Hello,

We make components for radio-control models on our own lines, and our car and glider customers are asking for a low-profile digital servo. It steers 1/10 cars and moves control surfaces in thin wings. We plan 50,000 a year.

At 6 V it must give 9 kg·cm (0.88 N·m) at stall and turn 60° in 0.09 s. It should hold a third of that torque, 0.29 N·m, for long spells. Supply is 4.8 to 6.0 V from the receiver. Travel under control is 120°, and running past it must not break anything. The shortest horn our customers fit is 10 mm.

The body drops into an opening 41.3 by 20.7 mm, notched at one end for the lead. Mounting screws with rubber grommets sit on 48.5 by 10 mm; they need 4.5 mm holes, open outwards by 3 mm. Horns take the 25-tooth spline, 5.9 mm across, with an M3 screw. The spline must stand 4 mm clear of the case and end 13 mm above the mounting face. Its axis lies 10.6 mm from the middle of the hole pattern, towards the lead. No more than 19 mm may hang below the mounting face, and the mass must stay under 50 g.

The receiver is about 50 mm away and has three 0.64 mm square pins at 2.54 mm pitch. Use is dry but dusty, with knocks and vibration; we don't need a waterproof servo.

We have presses, die casting, extrusion, machining, gear cutting down to module 0.3, heat treatment, plating, board assembly, and moulding in plastic, rubber and metal powder. Our suppliers cover motors, bearings, fasteners and electronic parts.

Regards,
Product manager

The designer's answer:

**What the horn asks of the shaft**

A stall torque of 0.88 N·m on a 10 mm horn is a side pull of 88 N, taken at the very end of the spline. Within the travel, this is the worst case for the shaft, its bearings and the case. The speed, 60° in 0.09 s, is 667°/s or 111 rpm. The lasting load of 0.29 N·m decides how the motor sheds heat. The mounting face, spline height and opening are fixed, so the freedom lies inside a box about 40 by 20 mm.

**An upright motor and four stages**

A brushed coreless motor, 17 mm across and 11.5 mm long, runs at 26,000 rpm. It has a light rotor, which helps a servo that reverses all the time. Laid on its side it would need 17 mm of height in place of 11.5. The servo now hangs 17.85 mm below the mounting face, so that would make 23.35 mm against the 19 allowed. The motor stands upright, away from the output.

The reduction is 210:1. Three stages would need about 6:1 each, say 10:60 teeth. At module 0.4 the last wheel would be 24 mm across, and the case is 18.4 mm wide inside. At module 0.3 it only just fits, and the pinion's roots are then 2.5 mm across, which leaves 0.2 mm of steel round a 2 mm pin. Four stages fit: 10:50, 12:52 and 16:48 at module 0.3, and 13:42 at module 0.4.

At 6 V, with 0.1 Ω in bridge and lead, the motor draws 6 / 1.9 = 3.2 A at stall and gives 6.7 mN·m. With 64 % assumed for the train, 6.7 × 210 × 0.64 gives 0.90 N·m. Running free at 0.12 A, the output turns at about 725°/s.

**Three gear axes in a row**

Gears 1 and 3 share a pin at the middle of the case, and gear 2 has its own pin above the motor. That pin can't reach down past the motor's pinion. The deck therefore carries a bridge over the pinion, the pin is pressed into the bridge, and the second wheel is a hat that stands over it with 0.3 mm of room at the foot. The end pin lies 0.6 mm beyond the motor's axis, so gear 1 can drop straight onto its pin.

The pins are bought needle rollers. At stall the two meshes on gear 3 push the same way with 105 + 42 N, which bends the middle pin to about 380 MPa; at 60 HRC it carries that easily.

**Teeth that survive a stall**

The last mesh carries 0.88 N·m / 8.4 mm = 105 N. Over a 3 mm face that is about 1,400 MPa of contact pressure, so pinion and wheel are 16MnCr5 with case-hardened teeth. The third mesh has 42 N on 1.6 mm and about 1,280 MPa. Its pinion is case-hardened too, and its wheel is 42CrMo4 hardened through. In both, force over face and module is 88 MPa, or some 350 MPa at the tooth root with a factor of 4 for form and notch, well under the yield of either steel. The second mesh sees about 1,060 MPa, and toughened 42CrMo4 does for both sides, as the lasting load makes only about 610 MPa. The first mesh carries only a few newtons: a brass pinion drives a light wheel of aluminium 7075, since that wheel turns at 5,000 rpm and has to reverse.

These gears are turned and hobbed. The output gear can't be, because 25 teeth on 5.9 mm are about module 0.22 and the finest hob is 0.3. It is moulded in metal powder, and the stop lug and the sensor's socket come with it. The thread, hardening, ground bearing seats and nickel follow.

**Bearings as far apart as the case allows**

Both bearings could sit above the output wheel. But the third wheel passes 3.6 mm from the output's axis, so a 10 mm bearing fits only above that wheel. A pair of them there needs 1.5 mm more height than the servo has now, and only 1.15 mm is spare. Their centres would be 2.5 mm apart, and the upper one would carry 88 × 8.85 / 2.5 = 312 N. An MR106 of 6 × 10 × 2.5 mm has a static rating of about 218 N. So one bearing sits in the top cover and the other in a recess under the wheel, on a post of the deck. Their centres are 7.1 mm apart. The upper one carries 88 × 13.95 / 7.1 = 173 N from the horn and 24 N from the mesh, 197 N in all; the lower one carries up to 172 N.

A horn forced against an end stop also loads both bearings through the lug, which pushes along the case. Below, that adds 117 × 2.97 / 7.1 = 49 N to a mesh load that lies mostly across the case. Together they make 114 N, and the horn's 85 N brings it to 199 N at most, so an MR106 is enough there. Above, the lug can add 117 × 4.13 / 7.1 = 68 N. That makes 265 N, 47 N more than an MR106 may carry. The upper bearing is therefore one of 6 × 13 × 3.5 mm, bought with a static rating of at least 340 N. It costs 1 mm of height, taken below the mounting face, and the cover's front slope starts further out to leave a wall round it.

**A case that takes the motor's heat**

At the lasting load the motor draws about 1.05 A and heats its winding with 1.05² × 1.8 = 2 W. A nylon case would hold that in. The middle case is therefore an aluminium 6063 extrusion with a ring for the motor and channels for the screws in its section. It is sawn, milled at both ends and anodised.

An extrusion has no floor for the gears, so a separate deck lies in a rebate at its top. The covers and the deck are moulded in PA6-GF30, which suits 50,000 a year and brings ears, bosses, webs and bearing seats in one shot. The deck stands 0.1 mm proud of the middle case, so the four 2 × 18 mm screws clamp it under the top cover.

**Sensing and stopping**

A 5 kΩ potentiometer under the deck reads the output through a nylon key. It turns through 220°. The gear's lug meets blocks in the top cover 90° each side of neutral, so the sensor keeps 20° in hand at both ends. The upper bearing goes into the cover between these blocks, so they stand 13.4 mm apart and the lug sits far out, partly over the teeth. A stall against a block is 0.88 / 7.5 mm = 117 N, or about 67 MPa on the 1.75 mm² of flat contact.

**Board and wires**

One four-layer board beside the motor holds the controller and the H-bridge, pressed against the case's ledge by a foam pad. Three lead cores, two motor wires and three sensor wires are soldered to it. The inner wires have loops of slack, so the board can be soldered outside the case. No wire crosses a moving joint. The lead leaves through a rubber strain relief and has about 64 mm free before its bought plug.

**Putting it together, and opening it again**

The deck gets its bush, end pin, potentiometer and key, and goes into the middle case. The middle pin follows, then the motor with its pinion, glued in from below. Gears 1 and 2, the lower bearing, the output gear and gear 3 go on from above, greased. The top cover comes with its bearing and bushes. Board, strain relief and bottom cover close the underside; four screws from below hold the case together, and the label goes on last. The turning rings of both bearings are push fits, so cover and output gear lift off without force on the balls.

**Check against the brief**

- Stall torque 0.88 N·m at 6 V: to be tested. It works out at 0.90, only 2 % in hand, and rests on the assumed 64 %.
- 60° in 0.09 s: not shown yet. Steady running takes 0.083 s at an estimated 0.12 A, which leaves 7 ms to be lost in the run-up. That loss is to be worked out from the inertia of rotor and gears, then tested; if it is greater, the motor must change.
- 0.29 N·m for long spells: to be tested for temperature.
- Supply 4.8 to 6.0 V: to be tested with the board. The stall current of 3.2 A is above the plug's lasting 3 A but below its 5 A peak. A jammed horn would hold it there and heat the winding with 3.2² × 1.8 = 18 W, so when the sensor stands still under full drive, the controller cuts the drive to a third, 1.05 A. That leaves full torque for short spells only; how soon it must act is to be tested.
- Travel 120°: met, with stops at ±90°. Hitting them at full speed: to be tested.
- 10 mm horn: met by the sums. The upper bearing carries 197 N within the 120° of travel and 265 N with the horn forced against a stop, against a rating of at least 340 N. The lower one carries up to 199 N against about 218 N. Forcing the horn against the stop: to be tested.
- Opening 41.3 × 20.7 mm: met, 40.8 × 20.2, with the strain relief in the notch.
- Hole pattern, holes and mouths: met, 48.5 × 10, 4.5 and 3 mm.
- Spline, M3 thread, 4 mm clear and axis position: met, 25 teeth on 5.9 mm, 10.6 mm from the middle; its end is 12.95 mm above the mounting face, which is the 13 asked to within moulding tolerance.
- Depth below the mounting face, 19 mm: met, 17.85 over the screw heads.
- Mass under 50 g: met, 46.3 g with a bare board; its parts, solder and the grease have the other 3.7 g.
- Receiver 50 mm away, with its pins: met, with 64 mm of free lead and a three-way plug of 2.54 mm pitch.
- Dust and vibration: to be tested. There are no seals, and the upper bearing is open behind a 0.15 mm gap round the shaft; if dust gets through, a seal must be added there.
- Gears from module 0.3: met, 0.3 and 0.4 where hobbed. 50,000 a year: the processes suit it; machine hours are to be worked out.

Two weak spots remain. The nylon post under the lower bearing tilts by an estimated 0.3° at stall on the shortest horn. Backlash adds up to an estimated 0.9° at the horn, since four stages must never bind. The brief limits neither, so both stay open until the buyer says what a wing or a car allows. Both are to be measured on the first samples; if they are too much, the post must be metal and the teeth thinned less.

design.py (build123d, millimetres) builds the pieces and their assembly, and ends with product, the parts list, where each made piece names the folder of its shop programs. Its other words: bodies: what moves as one, the first standing still; joins: how the copies of a body hold; joints: a tree, each at 0 in the pose drawn; couples: gears, screws, belts and cables; cables: drawn only; order: each copy with the way it comes from, and how far; show: about six seconds of the product at work; stands: false if it is held, hung or bolted down; mounted: what a wall, door or bench holds; yearly: how many are made in a year; spec: the ratings, loads, sizes and flows of such a product; drives: what moves each axis; tools: tool points with their payload. Part 1 of 2:

FILE: design.py
"""Low-profile digital RC servo: coreless motor, four metal spur stages, 9 kg cm and 0.09 s per 60 degrees at 6 V."""

import functools
import math

from build123d import *


UP = (Align.CENTER, Align.CENTER, Align.MIN)
DOWN = (Align.CENTER, Align.CENTER, Align.MAX)

# ---- Case. Heights count from the underside of the bottom cover.
LENGTH, WIDTH, HEIGHT = 40.8, 20.2, 26.4
CORNER_R = 1.2
Z_LOW_SEAM, Z_HIGH_SEAM = 3.5, 13.8
SEAM_CHAMFER = 0.15
WALL = 0.9
DRAFT = 0.6
ROOT_R = 0.3  # where walls and ears rise from a moulded face
PLAY = 0.1  # a side, round what lies in the middle case's rebates
LEAD_IN, SHORT_LEAD_IN = 0.3, 0.15  # the short one where a wall or seat has no room for more
EDGE = 0.1  # broken edges and small gaps
SCREW_X, SCREW_Y = 18.2, 7.9
SCREW_D, SCREW_LENGTH, SCREW_HEAD_D, SCREW_HEAD_H = 2, 18, 3.5, 1.3
SCREW_CLEAR_D, SCREW_PILOT_D, SCREW_PILOT_DEPTH = 2.3, 1.6, 5.7
STAND = 0.4  # the servo rests on its screw heads
Z_SCREW = SCREW_HEAD_H - STAND
SCREWS = [(sx * SCREW_X, sy * SCREW_Y) for sx in (-1, 1) for sy in (-1, 1)]

# ---- Gear train: module, pinion's teeth, wheel's teeth, profile shift (out on the pinion, in on the wheel)
STAGE_1 = (0.3, 10, 50, 0.4)  # motor to gear 1; module 0.3 is the finest hob
STAGE_2 = (0.3, 12, 52, 0.4)  # gear 1 to gear 2
STAGE_3 = (0.3, 16, 48, 0.4)  # gear 2 to gear 3
STAGE_4 = (0.4, 13, 42, 0.45)  # gear 3 to the output
PINION_BACKLASH, FAST_BACKLASH, SLOW_BACKLASH = 0.015, 0.06, 0.02  # taken off the pinions, the first two wheels and the last two
TOOTH_ROOT_R = 0.17  # of the moulded output wheel; on the other gears the hob's tips round the roots
X_OUTPUT = -10.6
X_MIDDLE = X_OUTPUT + STAGE_4[0] * (STAGE_4[1] + STAGE_4[2]) / 2
X_MOTOR = X_MIDDLE + STAGE_1[0] * (STAGE_1[1] + STAGE_1[2]) / 2
X_END = X_MIDDLE + STAGE_2[0] * (STAGE_2[1] + STAGE_2[2]) / 2  # past the motor's axis, so that gear 1 drops straight onto its pin
FACE_1, FACE_2, FACE_3, FACE_4 = 0.8, 1.0, 1.6, 3.0  # widths of the wheels
# Every gear rests on its lower thrust face, gear 3 on gear 1. Lifted by END_PLAY, each wheel still clears the next by 0.2.
END_PLAY, WHEEL_GAP = 0.15, 0.35
HUB_PROUD = 0.2  # the upper thrust faces stand above the third wheel
BUSH_D, BUSH_FLANGE_D, BUSH_FLANGE, COVER_BUSH_SHANK = 3.6, 4.4, 0.2, 1.8
Z_WHEEL_1 = Z_HIGH_SEAM + BUSH_FLANGE
Z_WHEEL_2 = Z_WHEEL_1 + FACE_1 + WHEEL_GAP
Z_PINION_3 = Z_WHEEL_2 + FACE_2 + WHEEL_GAP
Z_WHEEL_4 = Z_PINION_3
Z_WHEEL_3 = Z_WHEEL_4 + FACE_4 + WHEEL_GAP
Z_GEARS_TOP = Z_WHEEL_3 + FACE_3 + HUB_PROUD
PIN_D, MIDDLE_PIN_LENGTH, END_PIN_LENGTH = 1.99, 11.8, 7.8  # DIN 5402 needle rollers of 2, in the smallest sort
RUNNING_D = 2.03  # the gears' reamed bores; pressing closes them by less than 0.01, which leaves 0.03 of play
PUSH_D = 2  # the pins' reamed seats in the brass bushes
PRESS = 0.02  # interference of the wheels on their ground or knurled spigots, and of the end pin in the deck
PLASTIC_PRESS = 0.04  # interference of bushes and bearings in moulded parts, and of the deck in the cover
SEAT_1, SEAT_2, SEAT_3 = 3, 4, 4.5  # bores of the wheels, two reamed and the last ground
GEAR_BUSH_D, GEAR_BUSH_PRESS, GEAR_BUSH_PILOT_D = 3, 0.01, 2.9  # ground in ground
HAT_D, HAT_ROOM_D, HAT_ROOF = 9.2, 7.6, 1.2
Z_HAT_TOP = Z_WHEEL_3 - WHEEL_GAP
HAT_THRUST = 0.3  # the second pinion stands this far under the hat's roof
Z_PINION_2 = Z_HAT_TOP - HAT_ROOF - HAT_THRUST

# ---- Output gear and its bearings
SPLINE_TEETH, SPLINE_D, SPLINE_ROOT_D, SPLINE_PROUD = 25, 5.9, 5.3, 4.0  # the 25T servo horn standard
SPLINE_LENGTH, SPLINE_CHAMFER = 4.6, 0.3
HORN_THREAD, HORN_THREAD_DEPTH, HORN_DRILL, HORN_COUNTERSINK = 3, 6, 2.5, 3.5  # M3 horn screw
Z_SPLINE_TOP = HEIGHT + SPLINE_PROUD
BEARING_BORE, BEARING_D, BEARING_WIDTH = 6, 10, 2.5  # the lower one is an open MR106
UPPER_D, UPPER_WIDTH = 13, 3.5  # the upper one, of the same bore, also carries a horn forced against a stop
UPPER_RELIEF_D = 8.8  # clears its inner ring and stays under the cover's raised collar
Z_UPPER_BEARING, Z_LOWER_BEARING = 21.8, 15.2
JOURNAL_D, SEAT_D = BEARING_BORE - 0.005, BEARING_D + 0.005  # push fits, g5 and H6: cover and gear lift off without force on the balls
RING_RELIEF, RING_STEP = 0.2, 0.6  # a shoulder touches one ring only
HUB_D, SKIRT_D = 6.8, 11.8
LUG_SIZE, LUG_RADIUS = (2, 2.4, 1.7), 7.5  # end stop on the wheel
TRAVEL = 120

# ---- Sensor key
SOCKET_D, SOCKET_FLAT, SOCKET_DEPTH = 4.8, 1.7, 3.1  # the one flat faces the stop lug
KEY_LENGTH, KEY_PLAY = 2.5, 0.03
FINGER_LENGTH, FINGER_SLOT, FINGER_PRESS, NIB_R = 1.8, (1.1, 1.7), 0.04, 0.5
CRUSH, CRUSH_R = 0.05, 0.4  # ribs in the key's hole: how far they are crushed, and their radius
Z_SOCKET = Z_LOWER_BEARING + BEARING_WIDTH + RING_RELIEF
Z_KEY = Z_SOCKET + LEAD_IN

# ---- Top cover
EAR_SPAN, EAR_WIDTH, Z_EAR, EAR_THICK, EAR_CORNER_R = 54.5, 19, 17.45, 2.2, 0.8
Z_EAR_TOP = Z_EAR + EAR_THICK
MOUNT_X, MOUNT_Y, MOUNT_D, MOUNT_MOUTH = 48.5, 10, 4.5, 3  # the standard servo mounting pattern
FIN_WIDTH, FIN_HEIGHT, FIN_START, FIN_KNEE, FIN_TIP = 1.5, 1.6, 22.3, 25.2, 0.5
PLINTH_OUT, PLINTH_HEIGHT = 0.5, 0.4
BOW_R = 36  # the end walls above the ears
Z_ROOF = 26.1
FRONT_SLOPE = (17.6, 23.5)  # x where it leaves the roof, height where it meets the end wall
REAR_SLOPE = (15.6, 23.4)
SHOULDER_BEVEL = ((10.8, 8.5, Z_ROOF), (14.6, 6.5, Z_ROOF), (19.5, 9.6, 23.3))  # three points of the facet outside each rear shoulder
RAMP_SLOPE, RAMP_WIDTH, RAMP_BANK = (10.7, 22.9), 9.6, 40
CREASE_R, EDGE_R = 2.0, 1.8
PAD_X, PAD_WIDTH, PAD_R, COLLAR_D = (-7.3, 10.4), 13.8, 1.4, 9.2
LABEL_MARGIN, LABEL_THICK = 0.6, 0.1
LABEL_X = (-6.4, PAD_X[1] - LABEL_MARGIN)
PIP_D, PIP_HEIGHT, PIP_PITCH = 1.3, 0.2, (3.6, 12)
SHAFT_HOLE_D = 6.3
SCREW_BOSS_R, BEARING_BOSS_D, PIN_BOSS_D = 2, 15.4, 5.6
STOP_LENGTH, STOP_WALL, STOP_CORE, STOP_Y, Z_STOP = 4.4, 1.2, 1.8, 6.7, Z_WHEEL_3 + EDGE  # the upper bearing goes in between the stops
RIB_X, RIB_Y, RIB_THICK = -5, 7.5, 0.9  # two ribs that hold the deck down and place it lengthwise
PIN_ROOM = 0.2  # over the tips of the gear pins
Z_PIN_BOSS = Z_GEARS_TOP + END_PLAY + BUSH_FLANGE

# ---- Middle case
DECK_PROUD = 0.1  # the top cover bears on the deck, so that the case screws clamp it
CASE_HEIGHT = Z_HIGH_SEAM - DECK_PROUD - Z_LOW_SEAM
CASE_WALL, RING_WALL, RING_MOUTH, WEB_R = 1.5, 1.2, 10, 0.5
DECK_THICK, BOARD_THICK = 1.2, 1.0  # each lies in a rebate
DECK_REBATE = DECK_THICK - DECK_PROUD
REBATE_R = 1.6
Z_DECK = Z_HIGH_SEAM - DECK_THICK
Z_BOARD_TOP = Z_LOW_SEAM + BOARD_THICK
Z_LEAD = 5.4
NOTCH_WIDTH, TONGUE_HEIGHT = 5.6, 0.7  # the bottom cover's tongue enters the notch, so the cover fits one way round
NOTCH_HEIGHT = 2 * (Z_LEAD - Z_LOW_SEAM) - TONGUE_HEIGHT

# ---- Motor
MOTOR_D, MOTOR_LENGTH, MOTOR_CAP = 17, 11.5, 1.6
MOTOR_SEAT_D = MOTOR_D + 0.05
MOTOR_NOSE_D, MOTOR_NOSE_H = 4.5, 0.7
MOTOR_SHAFT_D, MOTOR_KNURL_D, MOTOR_KNURL_RIDGES, MOTOR_PINION_LENGTH = 1.5, 1.55, 12, 1.6  # only the knurl's ridges bite into the pinion
Z_MOTOR_PINION = Z_WHEEL_1 + FACE_1 + END_PLAY - MOTOR_PINION_LENGTH
CAP_FLAT, TAG_Y, TAG_OUT, TAG_SIZE = 7, 1.6, 1.2, (1.2, 0.3)  # the tags lie within the can's outline
Z_TAG = Z_DECK - MOTOR_LENGTH + 1.0
ANVIL_D = 1.6  # a hole behind the shafts of motor and potentiometer, which are backed up there for pressing

# ---- Gear deck
RIM_THICK, RIM_HEIGHT = 0.8, 1.2
DECK_END_PLAY = 0.2  # lengthwise, at each end in the case and at the motor's end in the cover
POST_SHOULDER_D, POST_BORE = 7, 3.2
WEB_THICK, WEB_LENGTH, WEB_DROP, WEB_ANGLES = 1.4, 9, 1.4, (0, 52, 140, 180, 220, 308)
WEB_HUB_D, BEAM_WIDTH = 9, 3.4
WHEEL_ROOM = 0.2  # round the tips of the first wheel
BRIDGE_D, PINION_ROOM_D = 7, 4.6
Z_BRIDGE_CEILING = Z_MOTOR_PINION + MOTOR_PINION_LENGTH + 0.25
Z_END_PIN = Z_BRIDGE_CEILING + 0.7
POT_PILOT_D = 1.25

# ---- Potentiometer
POT_SIDE, POT_HEIGHT, POT_COLLAR_D, POT_COLLAR_H = 10, 4.2, 4.4, 0.8
POT_SCREW_Y, POT_EAR_WIDTH, POT_EAR_THICK, POT_HOLE_D = 6.8, 3.2, 0.8, 1.8
POT_SHAFT_D, POT_TIP_D, POT_TIP_FLAT = 3, 2, 0.5
POT_LUG_PITCH, POT_LUG_OUT, POT_LUG_DROP = 1.8, 0.8, 1.2
POT_SCREW_D, POT_SCREW_LENGTH, POT_SCREW_HEAD_D, POT_SCREW_HEAD_H = 1.6, 4, 3.2, 1.3
Z_POT = Z_DECK - WEB_DROP
Z_POT_SCREW = Z_POT - POT_EAR_THICK

# ---- Bottom cover, board and pad
FLOOR, BOTTOM_WALL, BOTTOM_EDGE_R = 1.3, 1.1, 0.25
HEAD_ROOM_R, CORNER_BLOCK_R, LIP_HEIGHT = 1.9, 2.7, 0.8
LEDGE_X, LEDGE_WIDTH, LEDGE_REACH, LEDGE_GAP = (-12, -2), 0.9, 0.5, 0.2
BOARD_X = (-17.8, 3.4)
LEAD_PAD_X, LEAD_PAD_PITCH = -15.6, 2.0
MOTOR_PAD_X, POT_PAD_X = -4.6, -1.9
FOAM_X, FOAM_SIZE, FOAM_R, FOAM_THICK = -10.2, (7, 13), 1, 3.2

# ---- Strain relief, lead and plug
CORE_D, WIRE_D, SIGNAL_WIRE_D = 1.3, 0.9, 0.5  # inner wires
MOTOR_LOOP_Y, Z_SENSOR_LOOP = 4.6, 9.2  # where the slack of the inner wires turns back
RELIEF_FLANGE, RELIEF_FLANGE_THICK, RELIEF_INNER_THICK = (7.2, 5.2), 1.6, 0.9
RELIEF_STEP, RELIEF_STEP_THICK = (6.4, 4.2), 1.0
RELIEF_ROOT, RELIEF_TIP, RELIEF_LENGTH = (6, 3.6), (5.5, 2.9), 5.8
RELIEF_SQUEEZE = 0.4  # notch and tongue close the rubber on the lead
PLUG_LENGTH, PLUG_WIDTH, PLUG_THICK, PLUG_PITCH = 16, 7.9, 2.5, 2.54  # the three-way receiver plug
PLUG_GRIP, PLUG_GRIP_THICK, PLUG_WINDOW = 4.6, 3.2, (8.2, 9.9)
PLUG_KEY = 0.5  # two bevels that let it into the receiver one way round
CONTACT_SIDE, CONTACT_SPAN = 1.6, (2.5, 15)
PLUG_AT, PLUG_YAW, PLUG_DIP, PLUG_ROLL = (-90, -5.3), -1, 7, 13
LEAD_WAY = [(-33.5, -0.9, 5.3, 0), (-47.5, -3.8, 4.6, 0), (-62, -4.9, 4.5, 0), (-78, -5.2, 4.7, 5)]  # x, y, z and roll


# ================================================================ shared outlines


def pinion(stage):
    """Module, teeth, shift and backlash of a stage's pinion."""
    return stage[0], stage[1], stage[3], PINION_BACKLASH


def wheel(stage):
    """Module, teeth, shift and backlash of a stage's wheel."""
    return stage[0], stage[2], -stage[3], SLOW_BACKLASH if stage in (STAGE_3, STAGE_4) else FAST_BACKLASH


def tip_d(gear):
    module, teeth, shift, _ = gear
    return module * (teeth + 2 + 2 * shift)


def polar(radius, angle):
    return radius * math.cos(angle), radius * math.sin(angle)


def gear_outline(gear, root_r=0):
    """Involute teeth of 20 degrees, the first one on +x; root_r rounds the roots under the base circle."""
    module, teeth, shift, backlash = gear
    pressure, pitch = math.radians(20), 2 * math.pi / teeth
    base = module * teeth / 2 * math.cos(pressure)
    tip = tip_d(gear) / 2
    root = tip - 2.25 * module
    thickness = module * (math.pi / 2 + 2 * shift * math.tan(pressure)) - backlash

    def half_angle(radius):
        roll = math.acos(min(1, base / radius))
        return thickness / (module * teeth) + math.tan(pressure) - pressure - math.tan(roll) + roll

    foot = max(base, root)
    flank = [(r, half_angle(r)) for r in (foot, 0.55 * foot + 0.45 * tip, tip)]
    tooth = [Edge.make_three_point_arc(*[polar(r, side * a) for r, a in flank]) for side in (-1, 1)]
    tooth.append(Edge.make_three_point_arc(*[polar(tip, side * half_angle(tip)) for side in (-1, 0, 1)]))
    gap = half_angle(foot) + math.asin(root_r / (root + root_r))
    tooth.append(Edge.make_three_point_arc(*[polar(root, a) for a in (gap, pitch / 2, pitch - gap)]))
    for side in (-1, 1):
        heel, toe = (Vector(polar(r, side * half_angle(foot))) for r in (math.sqrt(root**2 + 2 * root * root_r), foot))
        if base > root:
            tooth.append(Edge.make_line(heel, toe))
        if root_r:
            tooth.append(Edge.make_tangent_arc(heel, heel - toe, polar(root, side * gap)))
    with BuildSketch(mode=Mode.PRIVATE) as outline:
        add(Face(Wire([edge.rotate(Axis.Z, k * 360 / teeth) for k in range(teeth) for edge in tooth])))
    return outline.sketch


def corner_blocks(radius, z=0):
    """The four corners of the case, each rounded about its screw."""
    with BuildSketch(Plane.XY.offset(z), mode=Mode.PRIVATE) as blocks:
        with GridLocations(2 * (SCREW_X - radius) + 8, 2 * (SCREW_Y - radius) + 8, 2, 2):
            RectangleRounded(8, 8, radius)
    return blocks.sketch


def bowed_plan(inset, z=0, width=WIDTH):
    """The top cover's plan above the ears: straight sides and bowed ends."""
    y, radius = width / 2 - inset, BOW_R - inset
    apex = LENGTH / 2 - inset
    x = apex - radius + math.sqrt(radius**2 - y**2)
    with BuildSketch(Plane.XY.offset(z), mode=Mode.PRIVATE) as plan:
        with BuildLine():
            for side in (-1, 1):
                ThreePointArc((side * x, -side * y), (side * apex, 0), (side * x, side * y))
                Line((side * x, side * y), (-side * x, side * y))
        make_face()
    return plan.sketch


def rebate_outline(play=0, z=0, end_play=None):
    """The rebates in both faces of the middle case, and what lies in them."""
    with BuildSketch(Plane.XY.offset(z), mode=Mode.PRIVATE) as outline:
        RectangleRounded(LENGTH - 2 * (WALL + (end_play or play)), WIDTH - 2 * (WALL + play), REBATE_R - play)
    return outline.sketch


def cover_ribs(grow=0, z=0):
    """The rib inside each side wall of the top cover."""
    reach = WIDTH / 2 - RIB_Y
    with BuildSketch(Plane.XY.offset(z), mode=Mode.PRIVATE) as ribs:
        with Locations((RIB_X, 0)), GridLocations(0, WIDTH, 1, 2):
            RectangleRounded(RIB_THICK + 2 * grow, 2 * (reach + grow), ROOT_R + grow)
    return ribs.sketch


def rim_outline(inset=0, z=0):
    """The deck's rim is tight on the cover's front screw bosses and ribs, and sideways between its rear bosses."""
    grow = inset - PLASTIC_PRESS / 2
    bosses = corner_blocks(SCREW_BOSS_R + grow)
    with BuildSketch(Plane.XY.offset(z), mode=Mode.PRIVATE) as outline:
        add(bowed_plan(WALL + DECK_END_PLAY + inset, width=WIDTH + 2 * (DECK_END_PLAY - PLAY)))
        add(cover_ribs(grow), mode=Mode.SUBTRACT)
        for boss in bosses.faces():
            add(Pos(-DECK_END_PLAY * (boss.center().X > 0), 0) * boss, mode=Mode.SUBTRACT)
    return outline.sketch


def d_section(diameter, flat, z=0):
    """A round with one flat, which lies at x = flat."""
    with BuildSketch(Plane.XY.offset(z), mode=Mode.PRIVATE) as section:
        Circle(diameter / 2)
        split(bisect_by=Plane.YZ.offset(flat), keep=Keep.BOTTOM if flat > 0 else Keep.TOP)
    return section.sketch


def rims(part, diameter, z):
    """The round edges of that diameter at that height."""
    return [e for e in part.edges().filter_by(GeomType.CIRCLE) if abs(2 * e.radius - diameter) < 0.005 and abs(e.arc_center.Z - z) < 0.005]


# ================================================================ case


def hump(inset, z, rear_slope):
    """The top cover's crown from height z up, with its two conical slopes; with an inset, the room under it."""
    with BuildPart(mode=Mode.PRIVATE) as crown:
        extrude(bowed_plan(inset, z), Z_ROOF - inset - z, dir=(0, 0, 1), taper=DRAFT)
        for side, (x_roof, z_wall) in ((-1, FRONT_SLOPE), (1, rear_slope)):
            run, rise = LENGTH / 2 - x_roof, Z_ROOF - z_wall
            drop = inset * math.hypot(run, rise) / run
            centre = side * (LENGTH / 2 - BOW_R)
            with BuildSketch(Plane.XZ):
                Polygon((side * (x_roof - run), Z_ROOF + rise - drop), (side * (x_roof + 2 * run), Z_ROOF - 2 * rise - drop), (side * (x_roof + 2 * run), Z_ROOF + rise), align=None)
            revolve(axis=Axis((centre, 0, 0), (0, 0, 1)), mode=Mode.SUBTRACT)
        fillet([e for e in crown.edges() if e.bounding_box().size.Y > WIDTH / 2 and e.center().Z > z + 1], CREASE_R - inset)
        fillet([e for e in crown.edges() if e.bounding_box().size.Y < 1 and abs(e.center().Y) > WIDTH / 3 and e.center().Z > z + 0.1], EDGE_R - inset)
    return crown.part


def gear_room():
    """The hollow of the top cover, round its bosses and end stops."""
    with BuildPart(mode=Mode.PRIVATE) as room:
        add(hump(WALL, Z_HIGH_SEAM, RAMP_SLOPE))
        extrude(corner_blocks(SCREW_BOSS_R, Z_HIGH_SEAM), HEIGHT - Z_HIGH_SEAM, dir=(0, 0, 1), taper=-DRAFT, mode=Mode.SUBTRACT)
        extrude(cover_ribs(0, Z_HIGH_SEAM), HEIGHT - Z_HIGH_SEAM, dir=(0, 0, 1), taper=-DRAFT, mode=Mode.SUBTRACT)
        with BuildSketch(Plane.XY.offset(Z_UPPER_BEARING)):
            with Locations((X_OUTPUT, 0)):
                Circle(BEARING_BOSS_D / 2)
        extrude(amount=HEIGHT - Z_UPPER_BEARING, taper=-DRAFT, mode=Mode.SUBTRACT)
        with BuildSketch(Plane.XY.offset(Z_PIN_BOSS)):
            with Locations((X_MIDDLE, 0), (X_END, 0)):
                Circle(PIN_BOSS_D / 2)
        extrude(amount=HEIGHT - Z_PIN_BOSS, taper=-DRAFT, mode=Mode.SUBTRACT)
        # A web closes the narrow gap between the bosses of bearing and middle pin.
        with BuildSketch(Plane.XY.offset(Z_PIN_BOSS)):
            with Locations((X_MIDDLE - PIN_BOSS_D / 2, 0)):
                Rectangle(PIN_BOSS_D / 2, PIN_BOSS_D / 2)
        extrude(amount=HEIGHT - Z_PIN_BOSS, taper=-DRAFT, mode=Mode.SUBTRACT)
        # The output gear's lug meets these cored blocks a quarter turn each side of neutral.
        with BuildSketch(Plane.XY.offset(Z_STOP)):
            with Locations((X_OUTPUT + (LUG_SIZE[1] + STOP_LENGTH) / 2, 0)):
                Rectangle(STOP_LENGTH, WIDTH + 2 * STOP_WALL)
                Rectangle(STOP_LENGTH, 2 * STOP_Y, mode=Mode.SUBTRACT)
                with GridLocations(0, 2 * (STOP_Y + STOP_WALL) + STOP_CORE, 1, 2):
                    RectangleRounded(STOP_LENGTH - 2 * STOP_WALL, STOP_CORE, 0.5, mode=Mode.SUBTRACT)
            with Locations((X_MIDDLE, 0)):
                Circle(tip_d(wheel(STAGE_3)) / 2 + WHEEL_GAP, mode=Mode.SUBTRACT)
        extrude(amount=HEIGHT - Z_STOP, taper=-DRAFT, mode=Mode.SUBTRACT)
    return room.part


def label_outline(play, z):
    with BuildSketch(Plane.XY.offset(z), mode=Mode.PRIVATE) as outline:
        with Locations((sum(LABEL_X) / 2, 0)):
            RectangleRounded(LABEL_X[1] - LABEL_X[0] - 2 * play, PAD_WIDTH - 2 * (LABEL_MARGIN + play), PAD_R - LABEL_MARGIN - play)
    return outline.sketch


@functools.cache
def make_top_cover():
    with BuildPart() as cover:
        # Skirt and crown
        with BuildSketch(Plane.XY.offset(Z_EAR_TOP)):
            RectangleRounded(LENGTH, WIDTH, CORNER_R)
        extrude(amount=Z_HIGH_SEAM - Z_EAR_TOP, taper=DRAFT)
        add(hump(0, Z_EAR_TOP, REAR_SLOPE))
        # Ears with their open holes, plinth and fins
        with BuildSketch(Plane.XY.offset(Z_EAR)):
            RectangleRounded(EAR_SPAN, EAR_WIDTH, EAR_CORNER_R)
            with GridLocations(MOUNT_X, MOUNT_Y, 2, 2):
                Circle(MOUNT_D / 2, mode=Mode.SUBTRACT)
            with GridLocations(EAR_SPAN, MOUNT_Y, 2, 2):
                Rectangle(EAR_SPAN - MOUNT_X, MOUNT_MOUTH, mode=Mode.SUBTRACT)
        extrude(amount=EAR_THICK)
        fillet([e for e in cover.edges().filter_by(Axis.Y) if abs(e.center().Z - Z_EAR) < 0.005 and abs(e.center().X) < LENGTH / 2], ROOT_R)
        extrude(bowed_plan(-PLINTH_OUT, Z_EAR_TOP, EAR_WIDTH - 4 * PLINTH_OUT), PLINTH_HEIGHT, dir=(0, 0, 1))
        with BuildSketch(Plane.XZ):
            with Locations((0, Z_EAR_TOP)):
                fin = Polygon((FIN_START, 0), (EAR_SPAN / 2, 0), (EAR_SPAN / 2, FIN_TIP), (FIN_KNEE, FIN_HEIGHT), (FIN_START + FIN_TIP, FIN_HEIGHT), align=None)
            mirror(fin, Plane.YZ)
        extrude(amount=FIN_WIDTH / 2, both=True)
        # Ramp between the rear shoulders
        lean = math.atan2(Z_ROOF - RAMP_SLOPE[1], LENGTH / 2 - RAMP_SLOPE[0])
        with BuildSketch(Plane((RAMP_SLOPE[0], 0, Z_ROOF), x_dir=(math.cos(lean), 0, -math.sin(lean)), z_dir=(math.sin(lean), 0, math.cos(lean)))):
            Rectangle(LENGTH * 0.6, RAMP_WIDTH)
        extrude(amount=2, taper=-RAMP_BANK, mode=Mode.SUBTRACT)
        for side in (-1, 1):
            a, b, c = (Vector(x, side * y, z) for x, y, z in SHOULDER_BEVEL)
            split(bisect_by=Plane(a, z_dir=(b - a).cross(c - a) * side), keep=Keep.BOTTOM)
        # Raised pad round label and spline, and the pips beside it
        with BuildSketch(Plane.XY.offset(Z_ROOF)):
            with Locations((sum(PAD_X) / 2, 0)):
                RectangleRounded(PAD_X[1] - PAD_X[0], PAD_WIDTH, PAD_R)
            with Locations((X_OUTPUT / 2, 0)):
                SlotCenterToCenter(-X_OUTPUT, COLLAR_D)
        extrude(amount=HEIGHT - Z_ROOF)
        extrude(label_outline(0, HEIGHT), LABEL_THICK, dir=(0, 0, -1), mode=Mode.SUBTRACT)
        with Locations((X_OUTPUT, 0, Z_ROOF)), GridLocations(*PIP_PITCH, 2, 2):
            Cone(PIP_D / 2, PIP_D / 2 - PIP_HEIGHT, PIP_HEIGHT, align=UP)
        # Inside: room, bearing seat, bush seats and screw holes
        add(gear_room(), mode=Mode.SUBTRACT)
        seat = (UPPER_D - PLASTIC_PRESS) / 2
        with Locations((X_OUTPUT, 0, Z_UPPER_BEARING)):
            Cylinder(seat, UPPER_WIDTH, align=UP, mode=Mode.SUBTRACT)
            Cone(seat + LEAD_IN, seat, LEAD_IN, align=UP, mode=Mode.SUBTRACT)
            Cylinder(UPPER_RELIEF_D / 2, UPPER_WIDTH + RING_RELIEF, align=UP, mode=Mode.SUBTRACT)
            Cylinder(SHAFT_HOLE_D / 2, HEIGHT - Z_UPPER_BEARING, align=UP, mode=Mode.SUBTRACT)
        for x, z_tip in ((X_MIDDLE, Z_DECK + MIDDLE_PIN_LENGTH), (X_END, Z_END_PIN + END_PIN_LENGTH)):
            with Locations((x, 0, Z_PIN_BOSS)):
                Cylinder(BUSH_D / 2, COVER_BUSH_SHANK + EDGE, align=UP, mode=Mode.SUBTRACT)
                Cone(BUSH_D / 2 + SHORT_LEAD_IN, BUSH_D / 2, LEAD_IN, align=UP, mode=Mode.SUBTRACT)
                Cylinder(PUSH_D / 2 + EDGE, z_tip + PIN_ROOM - Z_PIN_BOSS, align=UP, mode=Mode.SUBTRACT)
        with Locations(*[(x, y, Z_HIGH_SEAM) for x, y in SCREWS]):
            Cylinder(SCREW_PILOT_D / 2, SCREW_PILOT_DEPTH, align=UP, mode=Mode.SUBTRACT)
            Cone(SCREW_PILOT_D / 2 + LEAD_IN, SCREW_PILOT_D / 2, LEAD_IN, align=UP, mode=Mode.SUBTRACT)
    return cover.part


def make_label():
    with BuildPart() as label:
        extrude(label_outline(EDGE, 0), LABEL_THICK, dir=(0, 0, 1))
    return label.part


def case_profile(seat_d):
    """The extruded section: a tube with screw channels in its corners and an open ring for the motor."""
    with BuildSketch(mode=Mode.PRIVATE) as voids:
        Rectangle(LENGTH - 2 * CASE_WALL, WIDTH - 2 * CASE_WALL)
        with Locations((X_MOTOR, 0)):
            Circle(MOTOR_D / 2 + RING_WALL, mode=Mode.SUBTRACT)
            Circle(seat_d / 2)
            Rectangle(LENGTH / 2 - CASE_WALL - X_MOTOR, RING_MOUTH, align=(Align.MIN, Align.CENTER))
        with Locations(*SCREWS):
            Circle(SCREW_CLEAR_D / 2)
        fillet([v for v in voids.vertices() if abs(abs(v.Y) - (WIDTH / 2 - CASE_WALL)) < 0.001 and abs(v.X) < SCREW_X - 2], WEB_R)
    with BuildSketch(mode=Mode.PRIVATE) as profile:
        RectangleRounded(LENGTH, WIDTH, CORNER_R)
        add(voids.sketch, mode=Mode.SUBTRACT)
    return profile.sketch


def make_middle_case():
    with BuildPart() as case:
        extrude(case_profile(MOTOR_SEAT_D), CASE_HEIGHT, dir=(0, 0, 1))
        ends = case.faces().filter_by(Plane.XY)
        chamfer([e for face in ends for e in face.outer_wire().edges()], SEAM_CHAMFER)
        extrude(rebate_outline(0, CASE_HEIGHT), DECK_REBATE, dir=(0, 0, -1), mode=Mode.SUBTRACT)
        extrude(rebate_outline(), BOARD_THICK, dir=(0, 0, 1), mode=Mode.SUBTRACT)
        lips = case.faces().filter_by(Plane.XY).sort_by(Axis.Z)
        chamfer([e for lip in (lips[0], lips[-1]) for e in lip.inner_wires()[0].edges()], LEAD_IN)
        with Locations((-LENGTH / 2, 0, 0)):
            Box(4 * CASE_WALL, NOTCH_WIDTH, NOTCH_HEIGHT, align=UP, mode=Mode.SUBTRACT)
    return case.part


def make_bottom_cover():
    with BuildPart() as cover:
        with BuildSketch(Plane.XY.offset(Z_LOW_SEAM)):
            RectangleRounded(LENGTH, WIDTH, CORNER_R)
        extrude(amount=-Z_LOW_SEAM, taper=DRAFT)
        fillet(cover.edges().group_by(Axis.Z)[0], BOTTOM_EDGE_R)
        extrude(corner_blocks(HEAD_ROOM_R), Z_SCREW, dir=(0, 0, 1), mode=Mode.SUBTRACT)
        # Room round the corner blocks and the board's ledges, and a well under the motor
        with BuildSketch(Plane.XY.offset(FLOOR)):
            Rectangle(LENGTH - 2 * BOTTOM_WALL, WIDTH - 2 * BOTTOM_WALL)
            add(corner_blocks(CORNER_BLOCK_R), mode=Mode.SUBTRACT)
            with Locations(*[(x, side * (WIDTH / 2 - BOTTOM_WALL)) for x in LEDGE_X for side in (-1, 1)]):
                Rectangle(LEDGE_WIDTH, 2 * LEDGE_REACH, mode=Mode.SUBTRACT)
        extrude(amount=Z_LOW_SEAM - FLOOR, mode=Mode.SUBTRACT)
        fillet(cover.faces().filter_by(Plane.XY).sort_by_distance((0, 0, FLOOR))[0].edges(), ROOT_R)
        with Locations((X_MOTOR, 0, WALL)):
            Cylinder(MOTOR_D / 2 + 0.15, FLOOR - WALL + ROOT_R, align=UP, mode=Mode.SUBTRACT)
        with Locations(*[(x, 0, Z_LOW_SEAM) for x in LEDGE_X]):
            Box(2 * LEDGE_WIDTH, WIDTH - 2 * BOTTOM_WALL, LEDGE_GAP, align=DOWN, mode=Mode.SUBTRACT)
        # Corner lips that enter the middle case's rebate
        with BuildSketch(Plane.XY.offset(Z_LOW_SEAM)):
            add(corner_blocks(CORNER_BLOCK_R))
            add(corner_blocks(HEAD_ROOM_R), mode=Mode.SUBTRACT)
            add(rebate_outline(PLAY), mode=Mode.INTERSECT)
        extrude(amount=LIP_HEIGHT)
        # The tongue under the strain relief
        with Locations(((BOTTOM_WALL - LENGTH) / 2, 0, Z_LOW_SEAM)):
            Box(BOTTOM_WALL, NOTCH_WIDTH - 2 * PLAY, TONGUE_HEIGHT, align=UP)
        chamfer(cover.edges().filter_by(Axis.X).filter_by_position(Axis.Z, Z_LOW_SEAM + EDGE, Z_LOW_SEAM + (TONGUE_HEIGHT + LIP_HEIGHT) / 2), LEAD_IN)
        with Locations(*SCREWS):
            Cylinder(SCREW_CLEAR_D / 2, Z_LOW_SEAM, align=UP, mode=Mode.SUBTRACT)
    return cover.part


def post_webs(grow=0):
    """The hub of the lower bearing's post, with a beam across the deck and webs out to its edge."""
    with BuildSketch(mode=Mode.PRIVATE) as webs:
        with Locations((X_OUTPUT, 0)):
            Circle(WEB_HUB_D / 2 + grow)
            Rectangle(BEAM_WIDTH + 2 * grow, WIDTH)
        for angle in WEB_ANGLES:
            with Locations(Pos(X_OUTPUT, 0) * Rot(0, 0, angle)):
                Rectangle(WEB_LENGTH + grow, WEB_THICK + 2 * grow, align=(Align.MIN, Align.CENTER))
    return webs.sketch


def make_gear_deck():
    """Heights as in the case."""
    post, socket = (BEARING_BORE + PLASTIC_PRESS) / 2, (PIN_D - PRESS) / 2
    with BuildPart() as pockets:  # between rim and webs, with round corners
        with BuildSketch(Plane.XY.offset(Z_HIGH_SEAM)):
            add(rim_outline(RIM_THICK + WEB_R))
            add(post_webs(WEB_R), mode=Mode.SUBTRACT)
            offset(amount=WEB_R)
        extrude(amount=RIM_HEIGHT)
        fillet(pockets.edges().group_by(Axis.Z)[0], ROOT_R)
    with BuildPart() as deck:
        with BuildSketch(Plane.XY.offset(Z_DECK)):
            add(rebate_outline(PLAY, end_play=DECK_END_PLAY))
            add(corner_blocks(SCREW_CLEAR_D / 2), mode=Mode.SUBTRACT)
        extrude(amount=DECK_THICK)
        # Rim that locates the top cover, and the webs within it
        extrude(rim_outline(0, Z_HIGH_SEAM), RIM_HEIGHT, dir=(0, 0, 1))
        chamfer(deck.edges().group_by(Axis.Z)[-1], LEAD_IN)
        add(pockets, mode=Mode.SUBTRACT)
        # Post of the lower bearing, a full seat
        with Locations((X_OUTPUT, 0, Z_HIGH_SEAM)):
            Cylinder(POST_SHOULDER_D / 2, Z_LOWER_BEARING - Z_HIGH_SEAM, align=UP)
        with Locations((X_OUTPUT, 0, Z_LOWER_BEARING)):
            Cylinder(post, BEARING_WIDTH - EDGE, align=UP)
        chamfer(deck.edges().group_by(Axis.Z)[-1], LEAD_IN)
        # Bridge over the motor pinion
        with BuildSketch(Plane.XY.offset(Z_HIGH_SEAM)):
            with Locations((X_END, 0)):
                Circle(BRIDGE_D / 2)
        extrude(amount=Z_PINION_2 - Z_HIGH_SEAM, taper=DRAFT)
        fillet(rims(deck, BRIDGE_D, Z_HIGH_SEAM), ROOT_R)
        # The way down for the first wheel
        with BuildSketch(Plane.XY.offset(Z_HIGH_SEAM)):
            with Locations((X_MIDDLE, 0)):
                Circle(tip_d(wheel(STAGE_1)) / 2 + WHEEL_ROOM)
        extrude(amount=Z_PINION_2 - Z_HIGH_SEAM, taper=-DRAFT, mode=Mode.SUBTRACT)
        # The same webs under the deck, where the potentiometer bears on them; its screws go into the beam
        with BuildSketch(Plane.XY.offset(Z_DECK)):
            add(post_webs())
            Rectangle(LENGTH - 2 * (CASE_WALL + LEAD_IN), WIDTH - 2 * (CASE_WALL + LEAD_IN), mode=Mode.INTERSECT)
            add(corner_blocks(SCREW_BOSS_R), mode=Mode.SUBTRACT)
        extrude(amount=-WEB_DROP)
        with Locations((X_OUTPUT, 0, Z_POT)):
            Cylinder(POST_BORE / 2, Z_SOCKET - Z_POT, align=UP, mode=Mode.SUBTRACT)
            Cylinder((POT_COLLAR_D + PLAY) / 2, POT_COLLAR_H + EDGE, align=UP, mode=Mode.SUBTRACT)
            Cone((POT_COLLAR_D + PLAY) / 2 + LEAD_IN, (POT_COLLAR_D + PLAY) / 2, LEAD_IN, align=UP, mode=Mode.SUBTRACT)
            with GridLocations(0, 2 * POT_SCREW_Y, 1, 2):
                Cylinder(POT_PILOT_D / 2, Z_HIGH_SEAM + RIM_HEIGHT - Z_POT, align=UP, mode=Mode.SUBTRACT)
                Cone(POT_PILOT_D / 2 + LEAD_IN, POT_PILOT_D / 2, LEAD_IN, align=UP, mode=Mode.SUBTRACT)
        # Room of the motor's nose and pinion, open toward gear 1, and the seats of end pin and bush
        with Locations((X_MOTOR, 0, Z_DECK)):
            Cylinder(PINION_ROOM_D / 2, Z_BRIDGE_CEILING - Z_DECK, align=UP, mode=Mode.SUBTRACT)
            Cone(PINION_ROOM_D / 2 + LEAD_IN, PINION_ROOM_D / 2, LEAD_IN, align=UP, mode=Mode.SUBTRACT)
        with Locations((X_END, 0, Z_PINION_2)):
            CounterSinkHole(socket, socket + SHORT_LEAD_IN, Z_PINION_2 - Z_END_PIN, 90)
        with Locations((X_MIDDLE, 0, Z_HIGH_SEAM)):
            CounterSinkHole(BUSH_D / 2, BUSH_D / 2 + SHORT_LEAD_IN, DECK_THICK, 90)
    return deck.part


def make_strain_relief():
    """Along x, with the outside of the end wall at x = 0; its neck is drawn at its free size."""
    with BuildPart() as relief:
        for size, radius, start, length in (
            ((NOTCH_WIDTH + RELIEF_SQUEEZE, NOTCH_HEIGHT - TONGUE_HEIGHT + RELIEF_SQUEEZE), 0.3, 0, CASE_WALL),
            (RELIEF_FLANGE, 0.6, CASE_WALL, RELIEF_INNER_THICK),
            (RELIEF_FLANGE, 0.6, 0, -RELIEF_FLANGE_THICK),
            (RELIEF_STEP, 0.8, -RELIEF_FLANGE_THICK, -RELIEF_STEP_THICK),
        ):
            with BuildSketch(Plane.YZ.offset(start)):
                RectangleRounded(*size, radius)
            extrude(amount=length)
        for size, x in ((RELIEF_ROOT, -RELIEF_FLANGE_THICK - RELIEF_STEP_THICK), (RELIEF_TIP, -RELIEF_LENGTH)):
            with BuildSketch(Plane.YZ.offset(x)):
                RectangleRounded(*size, 1.2)
        loft()
        with BuildSketch(Plane.YZ):
            SlotOverall(3 * CORE_D, CORE_D)
        extrude(amount=RELIEF_LENGTH, both=True, mode=Mode.SUBTRACT)
    return relief.part




def make_output_gear():
    """Moulded in one piece with spline, stop lug and key socket; z = 0 under its skirt."""
    z_wheel, z_socket, z_journal, z_top = (z - Z_LOWER_BEARING for z in (Z_WHEEL_4, Z_SOCKET, Z_UPPER_BEARING - END_PLAY, Z_SPLINE_TOP))
    z_spline = z_top - SPLINE_LENGTH
    pitch = 2 * math.pi / SPLINE_TEETH
    tooth = ((SPLINE_ROOT_D, -0.42), (SPLINE_D, -0.12), (SPLINE_D, 0.12), (SPLINE_ROOT_D, 0.42))  # diameter, share of a pitch
    with BuildPart() as spline:
        with BuildSketch(Plane.XY.offset(z_spline)):
            Polygon(*[polar(d / 2, (k + share) * pitch) for k in range(SPLINE_TEETH) for d, share in tooth], align=None)
        extrude(amount=SPLINE_LENGTH, taper=0.5)
        with Locations((0, 0, z_spline)):
            crest = SPLINE_ROOT_D / 2 - SPLINE_CHAMFER / 2
            Cone(crest + SPLINE_LENGTH, crest, SPLINE_LENGTH, align=UP, mode=Mode.INTERSECT)
    with BuildPart() as gear:
        extrude(Pos(0, 0, z_wheel) * gear_outline(wheel(STAGE_4), TOOTH_ROOT_R), FACE_4, dir=(0, 0, 1))
        Cylinder(SKIRT_D / 2, z_wheel, align=UP)
        Cylinder(HUB_D / 2, z_journal, align=UP)
        Cylinder(JOURNAL_D / 2, z_spline, align=UP)
        chamfer(rims(gear, JOURNAL_D, z_spline), LEAD_IN, (JOURNAL_D - SPLINE_D) / 3, reference=gear.faces().filter_by(GeomType.CYLINDER).sort_by(Axis.Z)[-1])
        add(spline)
        with BuildSketch(Plane.XY.offset(z_wheel + FACE_4)):
            with Locations((-LUG_RADIUS, 0)):
                RectangleRounded(*LUG_SIZE[:2], ROOT_R)
        extrude(amount=LUG_SIZE[2])
        Cylinder(SEAT_D / 2, BEARING_WIDTH, align=UP, mode=Mode.SUBTRACT)
        Cone(SEAT_D / 2 + LEAD_IN, SEAT_D / 2, LEAD_IN, align=UP, mode=Mode.SUBTRACT)
        Cylinder(BEARING_D / 2 - RING_STEP, z_socket, align=UP, mode=Mode.SUBTRACT)
        extrude(d_section(SOCKET_D, -SOCKET_FLAT, z_socket), SOCKET_DEPTH, dir=(0, 0, 1), mode=Mode.SUBTRACT)
        extrude(d_section(SOCKET_D + 2 * LEAD_IN, -SOCKET_FLAT - LEAD_IN, z_socket), LEAD_IN, dir=(0, 0, 1), taper=45, mode=Mode.SUBTRACT)
        with Locations((0, 0, z_top)):
            CounterSinkHole(HORN_THREAD / 2, HORN_COUNTERSINK / 2, HORN_THREAD_DEPTH, 90)
            Hole(HORN_DRILL / 2, z_top)
    return gear.part


def spur_wheel(gear, width, bore):
    with BuildPart() as disc:
        extrude(gear_outline(gear), width, dir=(0, 0, 1))
        with Locations((0, 0, width)):
            CounterSinkHole(bore / 2, bore / 2 + SHORT_LEAD_IN, width, 90)
    return disc.part


def spigot_pinion(gear, width, seat, spigot, bore):
    """Teeth from z = 0 up, and above them the spigot that its wheel is pressed on. A bush enters at the toothed end, a pin at the other."""
    bushed = bore == GEAR_BUSH_D
    lead_in = LEAD_IN if bushed else SHORT_LEAD_IN
    with BuildPart() as piece:
        extrude(gear_outline(gear), width, dir=(0, 0, 1))
        with Locations((0, 0, width)):
            Cylinder((seat + PRESS) / 2, spigot, align=UP)
        Cylinder(bore / 2, width + spigot, align=UP, mode=Mode.SUBTRACT)
        chamfer(rims(piece, seat + PRESS, width + spigot) + rims(piece, bore, 0 if bushed else width + spigot), lead_in)
    return piece.part


PINION_1_WIDTH, PINION_2_WIDTH, PINION_3_WIDTH = Z_PINION_3 - Z_WHEEL_1 - FACE_1, Z_GEARS_TOP - Z_HAT_TOP, Z_WHEEL_3 - Z_PINION_3
SPIGOT_2, SPIGOT_3 = HAT_ROOF + HAT_THRUST, FACE_3 + HUB_PROUD
HAT_HEIGHT = Z_HAT_TOP - Z_WHEEL_2


def make_motor_pinion():
    with BuildPart() as piece:
        extrude(gear_outline(pinion(STAGE_1)), MOTOR_PINION_LENGTH, dir=(0, 0, 1))
        with Locations((0, 0, MOTOR_PINION_LENGTH)):
            CounterSinkHole(MOTOR_SHAFT_D / 2, MOTOR_SHAFT_D / 2 + SHORT_LEAD_IN, MOTOR_PINION_LENGTH, 90)
    return piece.part


def make_first_wheel():
    return spur_wheel(wheel(STAGE_1), FACE_1, SEAT_1)


def make_first_pinion():
    return spigot_pinion(pinion(STAGE_2), PINION_1_WIDTH, SEAT_1, FACE_1, RUNNING_D)


def make_second_wheel():
    """A hat that stands over the deck's bridge."""
    with BuildPart() as hat:
        extrude(gear_outline(wheel(STAGE_2)), FACE_2, dir=(0, 0, 1))
        Cylinder(HAT_D / 2, HAT_HEIGHT, align=UP)
        Cylinder(HAT_ROOM_D / 2, HAT_HEIGHT - HAT_ROOF, align=UP, mode=Mode.SUBTRACT)
        with Locations((0, 0, HAT_HEIGHT)):
            CounterSinkHole(SEAT_2 / 2, SEAT_2 / 2 + SHORT_LEAD_IN, HAT_HEIGHT, 90)
    return hat.part


def make_second_pinion():
    return spigot_pinion(pinion(STAGE_3), PINION_2_WIDTH, SEAT_2, SPIGOT_2, GEAR_BUSH_D)


def make_third_wheel():
    return spur_wheel(wheel(STAGE_3), FACE_3, SEAT_3)


def make_third_pinion():
    return spigot_pinion(pinion(STAGE_4), PINION_3_WIDTH, SEAT_3, SPIGOT_3, GEAR_BUSH_D)


def gear_bush_outline(width, spigot):
    """Diameter and height along a bush's outside. It is tight only within the pinion's teeth;
    its pilot stands clear of the spigot, so the wheel's press does not reach the running bore."""
    seat, length = GEAR_BUSH_D + GEAR_BUSH_PRESS, width + spigot
    return [(seat, 0), (seat, width - 2 * LEAD_IN), (GEAR_BUSH_PILOT_D, width - LEAD_IN), (GEAR_BUSH_PILOT_D, length - EDGE), (GEAR_BUSH_PILOT_D - 2 * EDGE, length)]


def gear_bush(width, spigot):
    outline = gear_bush_outline(width, spigot)
    length = outline[-1][1]
    with BuildPart() as bush:
        with BuildSketch(Plane.XZ):
            Polygon(*[(d / 2, z) for d, z in [(RUNNING_D, 0), *outline, (RUNNING_D, length)]], align=None)
        revolve(axis=Axis.Z)
        chamfer(rims(bush, RUNNING_D, 0) + rims(bush, RUNNING_D, length), SHORT_LEAD_IN)
    return bush.part


def make_gear_bush():
    return gear_bush(PINION_3_WIDTH, SPIGOT_3)


def make_short_gear_bush():
    return gear_bush(PINION_2_WIDTH, SPIGOT_2)


def flanged_bush(shank, lead_in):
    """The flange, a thrust face for the gears, lies under z = 0."""
    with BuildPart() as bush:
        Cylinder(BUSH_FLANGE_D / 2, BUSH_FLANGE, align=DOWN)
        Cylinder((BUSH_D + PLASTIC_PRESS) / 2, shank, align=UP)
        Hole(PUSH_D / 2)
        chamfer(rims(bush, BUSH_D + PLASTIC_PRESS, shank) + rims(bush, PUSH_D, -BUSH_FLANGE), lead_in)
    return bush.part


def make_cover_bush():
    return flanged_bush(COVER_BUSH_SHANK, LEAD_IN)


def make_deck_bush():
    return flanged_bush(DECK_THICK, SHORT_LEAD_IN)


def make_sensor_key():
    """It is pressed on the potentiometer's shaft and slides in the output gear, one way round in each.
    A spring finger holds its flat against the socket's, so it has no play and passes on no thrust."""
    stand_off = CRUSH_R - CRUSH
    with BuildPart() as key:
        extrude(d_section(SOCKET_D - 2 * KEY_PLAY, -SOCKET_FLAT), KEY_LENGTH, dir=(0, 0, 1))
        chamfer(key.edges().group_by(Axis.Z)[-1], LEAD_IN)
        with Locations((SOCKET_D / 2 + FINGER_PRESS - NIB_R, 0)):
            Cone(NIB_R, NIB_R - 2 * (FINGER_PRESS + KEY_PLAY), FINGER_LENGTH, align=UP)
        with Locations((sum(FINGER_SLOT) / 2, 0)):
            Box(FINGER_SLOT[1] - FINGER_SLOT[0], SOCKET_D, FINGER_LENGTH, align=UP, mode=Mode.SUBTRACT)
        with BuildSketch():
            add(d_section(POT_TIP_D + 2 * CRUSH, POT_TIP_FLAT + CRUSH))
            with Locations((POT_TIP_FLAT + stand_off, POT_TIP_D / 4), (POT_TIP_FLAT + stand_off, -POT_TIP_D / 4)):
                Circle(CRUSH_R, mode=Mode.SUBTRACT)
            with PolarLocations(POT_TIP_D / 2 + stand_off, 3, 100, 160, endpoint=True):
                Circle(CRUSH_R, mode=Mode.SUBTRACT)
        extrude(amount=KEY_LENGTH, mode=Mode.SUBTRACT)
        extrude(d_section(POT_TIP_D + 2 * SHORT_LEAD_IN, POT_TIP_FLAT + SHORT_LEAD_IN), LEAD_IN, dir=(0, 0, 1), taper=45, mode=Mode.SUBTRACT)
    return key.part


# ================================================================ board and pad


def board_outline():
    with BuildSketch(mode=Mode.PRIVATE) as outline:
        with Locations((sum(BOARD_X) / 2, 0)):
            Rectangle(BOARD_X[1] - BOARD_X[0], WIDTH - 2 * (WALL + PLAY))
        add(corner_blocks(CORNER_BLOCK_R + PLAY), mode=Mode.SUBTRACT)
        with Locations((X_MOTOR, 0)):
            Circle(MOTOR_D / 2 + 2 * PLAY, mode=Mode.SUBTRACT)
    return outline.sketch


def make_control_board():
    """The bare board, without its parts and holes"""
    with BuildPart() as board:
        extrude(board_outline(), BOARD_THICK, dir=(0, 0, 1))
    return board.part


def make_board_pad():
    """Drawn at its free thickness: it presses the board up against the middle case's ledge."""
    with BuildPart() as pad:
        with BuildSketch():
            RectangleRounded(*FOAM_SIZE, FOAM_R)
        extrude(amount=FOAM_THICK)
    return pad.part


# ================================================================ bought parts


def make_motor_can():
    """The front face lies at z = 0. Magnet, winding and bushes are drawn as one with the can"""
    with BuildPart() as can:
        Cylinder(MOTOR_D / 2, MOTOR_LENGTH - MOTOR_CAP, align=DOWN)
        fillet(rims(can, MOTOR_D, 0), 0.5)
        Cylinder(MOTOR_NOSE_D / 2, MOTOR_NOSE_H, align=UP)
        with PolarLocations(0.3 * MOTOR_D, 3, 90):
            Hole(0.7, 0.6)
        Hole(MOTOR_SHAFT_D / 2 + 0.02)
    return can.part


def make_motor_cap():
    """The brush holder with its two solder tags."""
    with BuildPart() as cap:
        extrude(d_section(MOTOR_D - 2 * EDGE, -CAP_FLAT, -MOTOR_LENGTH), MOTOR_CAP, dir=(0, 0, 1))
        with Locations((-CAP_FLAT, 0, Z_TAG - Z_DECK)), GridLocations(0, 2 * TAG_Y, 1, 2):
            Box(2 * TAG_OUT, *TAG_SIZE)
        Hole(ANVIL_D / 2)
    return cap.part


def make_motor_shaft():
    reach = Z_MOTOR_PINION + MOTOR_PINION_LENGTH - Z_DECK
    with BuildPart() as shaft:
        with Locations((0, 0, reach)):
            Cylinder(MOTOR_SHAFT_D / 2, reach + MOTOR_LENGTH - MOTOR_CAP - EDGE, align=DOWN)
        chamfer(rims(shaft, MOTOR_SHAFT_D, reach), SHORT_LEAD_IN)
        with BuildSketch(Plane.XY.offset(reach - LEAD_IN)):
            Circle(MOTOR_KNURL_D / 2)
            with PolarLocations(MOTOR_KNURL_D / 2, MOTOR_KNURL_RIDGES):
                Rectangle(EDGE * 2, EDGE * 2, mode=Mode.SUBTRACT)
        extrude(amount=LEAD_IN + SHORT_LEAD_IN - MOTOR_PINION_LENGTH)
    return shaft.part


def make_pot_body():
    """The face that bears on the deck lies at z = 0."""
    with BuildPart() as body:
        with BuildSketch():
            RectangleRounded(POT_SIDE, POT_SIDE, 1)
        extrude(amount=-POT_HEIGHT)
        Cylinder(POT_COLLAR_D / 2, POT_COLLAR_H, align=UP)
        with BuildSketch():
            SlotCenterToCenter(2 * POT_SCREW_Y, POT_EAR_WIDTH, rotation=90)
            with GridLocations(0, 2 * POT_SCREW_Y, 1, 2):
                Circle(POT_HOLE_D / 2, mode=Mode.SUBTRACT)
        extrude(amount=-POT_EAR_THICK)
        with Locations((-POT_SIDE / 2, 0, -POT_LUG_DROP)), GridLocations(0, POT_LUG_PITCH, 1, 3):
            Box(2 * POT_LUG_OUT, 0.9, 0.3)
        Hole(POT_SHAFT_D / 2 + 0.02, POT_HEIGHT - 1)
        Hole(ANVIL_D / 2)
    return body.part


def make_pot_shaft():
    """Its flat faces +x at mid travel."""
    with BuildPart() as shaft:
        shoulder = Z_KEY - Z_POT
        with Locations((0, 0, shoulder)):
            Cylinder(POT_SHAFT_D / 2, shoulder + POT_HEIGHT - 1 - EDGE, align=DOWN)
        extrude(d_section(POT_TIP_D, POT_TIP_FLAT, shoulder), KEY_LENGTH, dir=(0, 0, 1))
        chamfer(shaft.edges().group_by(Axis.Z)[-1], LEAD_IN)
    return shaft.part

def inner_ring(width=BEARING_WIDTH):
    with BuildPart() as ring:
        Cylinder(BEARING_BORE / 2 + RING_STEP, width, align=UP)
        Hole(BEARING_BORE / 2)
        chamfer(rims(ring, BEARING_BORE, 0) + rims(ring, BEARING_BORE, width), EDGE)
    return ring.part


def outer_ring(diameter=BEARING_D, width=BEARING_WIDTH):
    """Balls and cage are drawn as one with this ring"""
    with BuildPart() as ring:
        Cylinder(diameter / 2, width, align=UP)
        chamfer(ring.edges().filter_by(GeomType.CIRCLE), EDGE)
        Hole(BEARING_BORE / 2 + RING_STEP + 0.02)
        with Locations((0, 0, 0), (0, 0, width)):
            Cylinder(diameter / 2 - RING_STEP, 2 * RING_RELIEF, mode=Mode.SUBTRACT)
    return ring.part


def make_upper_inner_ring():
    return inner_ring(UPPER_WIDTH)


def make_upper_outer_ring():
    return outer_ring(UPPER_D, UPPER_WIDTH)


def make_lower_inner_ring():
    return inner_ring()


def make_lower_outer_ring():
    return outer_ring()


def needle_roller(length):
    with BuildPart() as pin:
        Cylinder(PIN_D / 2, length, align=UP)
        chamfer(pin.edges().filter_by(GeomType.CIRCLE), LEAD_IN, SHORT_LEAD_IN, reference=pin.faces().filter_by(GeomType.CYLINDER)[0])
    return pin.part


def make_middle_pin():
    return needle_roller(MIDDLE_PIN_LENGTH)


def make_end_pin():
    return needle_roller(END_PIN_LENGTH)


def pan_screw(d, length, head_d, head_h):
    with BuildPart() as screw:
        Cylinder(head_d / 2, head_h, align=UP)
        fillet(rims(screw, head_d, head_h), 0.45 * head_h)
        Cylinder(d / 2, length, align=DOWN)
        chamfer(rims(screw, d, -length), d / 4)
        with BuildSketch(Plane.XY.offset(head_h)):
            Rectangle(0.55 * head_d, 0.25 * d)
            Rectangle(0.25 * d, 0.55 * head_d)
        extrude(amount=-0.7 * head_h, taper=8, mode=Mode.SUBTRACT)
    return screw.part


def make_case_screw():
    return pan_screw(SCREW_D, SCREW_LENGTH, SCREW_HEAD_D, SCREW_HEAD_H)


def make_pot_screw():
    return pan_screw(POT_SCREW_D, POT_SCREW_LENGTH, POT_SCREW_HEAD_D, POT_SCREW_HEAD_H)


def make_plug_housing():
    """It points along -x from its rear face. The latches have no barbs"""
    ahead = (Align.MAX, Align.CENTER, Align.CENTER)
    with BuildPart() as housing:
        Box(PLUG_LENGTH, PLUG_WIDTH, PLUG_THICK, align=ahead)
        chamfer(housing.edges().filter_by(Axis.X).group_by(Axis.Z)[0], PLUG_KEY)
        with BuildSketch(Plane.XZ):
            Polygon((0, PLUG_GRIP_THICK / 2), (-PLUG_GRIP, PLUG_GRIP_THICK / 2), (-PLUG_GRIP - 1, PLUG_THICK / 2), (-PLUG_GRIP - 1, -PLUG_THICK / 2), (-PLUG_GRIP, -PLUG_GRIP_THICK / 2), (0, -PLUG_GRIP_THICK / 2), align=None)
        extrude(amount=PLUG_WIDTH / 2, both=True)
        # The window that shows the contacts, and the slits between the three latches
        with Locations((-sum(PLUG_WINDOW) / 2, 0, 0)):
            Box(PLUG_WINDOW[1] - PLUG_WINDOW[0], PLUG_WIDTH, PLUG_THICK, align=UP, mode=Mode.SUBTRACT)
        with Locations((-PLUG_GRIP, 0, PLUG_THICK / 2)), GridLocations(0, PLUG_PITCH, 1, 2):
            Box(PLUG_WINDOW[0] - PLUG_GRIP, 0.7, PLUG_THICK / 2, align=ahead, mode=Mode.SUBTRACT)
        with GridLocations(0, PLUG_PITCH, 1, 3):
            Box(CONTACT_SPAN[1], CONTACT_SIDE, CONTACT_SIDE, align=ahead, mode=Mode.SUBTRACT)
            Box(PLUG_LENGTH, 1, 1, align=ahead, mode=Mode.SUBTRACT)
    return housing.part


def make_plug_contact():
    """A socket for a 0.64 square pin; spring and crimp barrel are one tube"""
    with BuildPart() as contact:
        with BuildSketch(Plane.YZ.offset(-CONTACT_SPAN[1])):
            RectangleRounded(CONTACT_SIDE, CONTACT_SIDE, 0.3)
            Rectangle(0.64, 0.64, mode=Mode.SUBTRACT)
        extrude(amount=CONTACT_SPAN[1] - CONTACT_SPAN[0])
    return contact.part


# ================================================================ assembly


def point(x, y, z):
    """A point of the case, above the floor."""
    return [x, y, z + STAND]


def place(x, y, z, turn=0, over=False):
    return Location(point(x, y, z)) * Rot(0, 0, turn) * Rot(180 * over, 0, 0)


def meshed(gear):
    """The turn that shows a gap to the gear on its -x side."""
    return 180 + 180 / gear[1]


sin, cos = (lambda angle: math.sin(math.radians(angle))), (lambda angle: math.cos(math.radians(angle)))
PLUG_Z = ((PLUG_WIDTH / 2 - PLUG_KEY) * sin(PLUG_ROLL) + PLUG_THICK / 2 * cos(PLUG_ROLL)) * cos(PLUG_DIP) + PLUG_LENGTH * sin(PLUG_DIP)
PLUG = Location((*PLUG_AT, PLUG_Z)) * Rot(0, 0, PLUG_YAW) * Rot(0, -PLUG_DIP, 0) * Rot(-PLUG_ROLL, 0, 0)

if __name__ == "__main__":
    cover_bush, case_screw, pot_screw, contact = make_cover_bush(), make_case_screw(), make_pot_screw(), make_plug_contact()
    assembly = Compound(children=[
        place(0, 0, Z_LOW_SEAM) * make_middle_case(),  # Middle case-1
        place(0, 0, 0) * make_top_cover(),  # Top cover-1
        place(0, 0, 0) * make_bottom_cover(),  # Bottom cover-1
        place(0, 0, 0) * make_gear_deck(),  # Gear deck-1
        place(0, 0, HEIGHT - LABEL_THICK) * make_label(),  # Label-1
        *[place(x, y, Z_SCREW, over=True) * case_screw for x, y in SCREWS],  # Case screw
        place(X_MOTOR, 0, Z_DECK) * make_motor_can(),  # Motor can-1
        place(X_MOTOR, 0, Z_DECK) * make_motor_cap(),  # Motor cap-1
        place(X_MOTOR, 0, Z_DECK) * make_motor_shaft(),  # Motor shaft-1
        place(X_MOTOR, 0, Z_MOTOR_PINION + MOTOR_PINION_LENGTH, meshed(pinion(STAGE_1)), over=True) * make_motor_pinion(),  # Motor pinion-1
        place(X_MIDDLE, 0, Z_WHEEL_1) * make_first_wheel(),  # First wheel-1
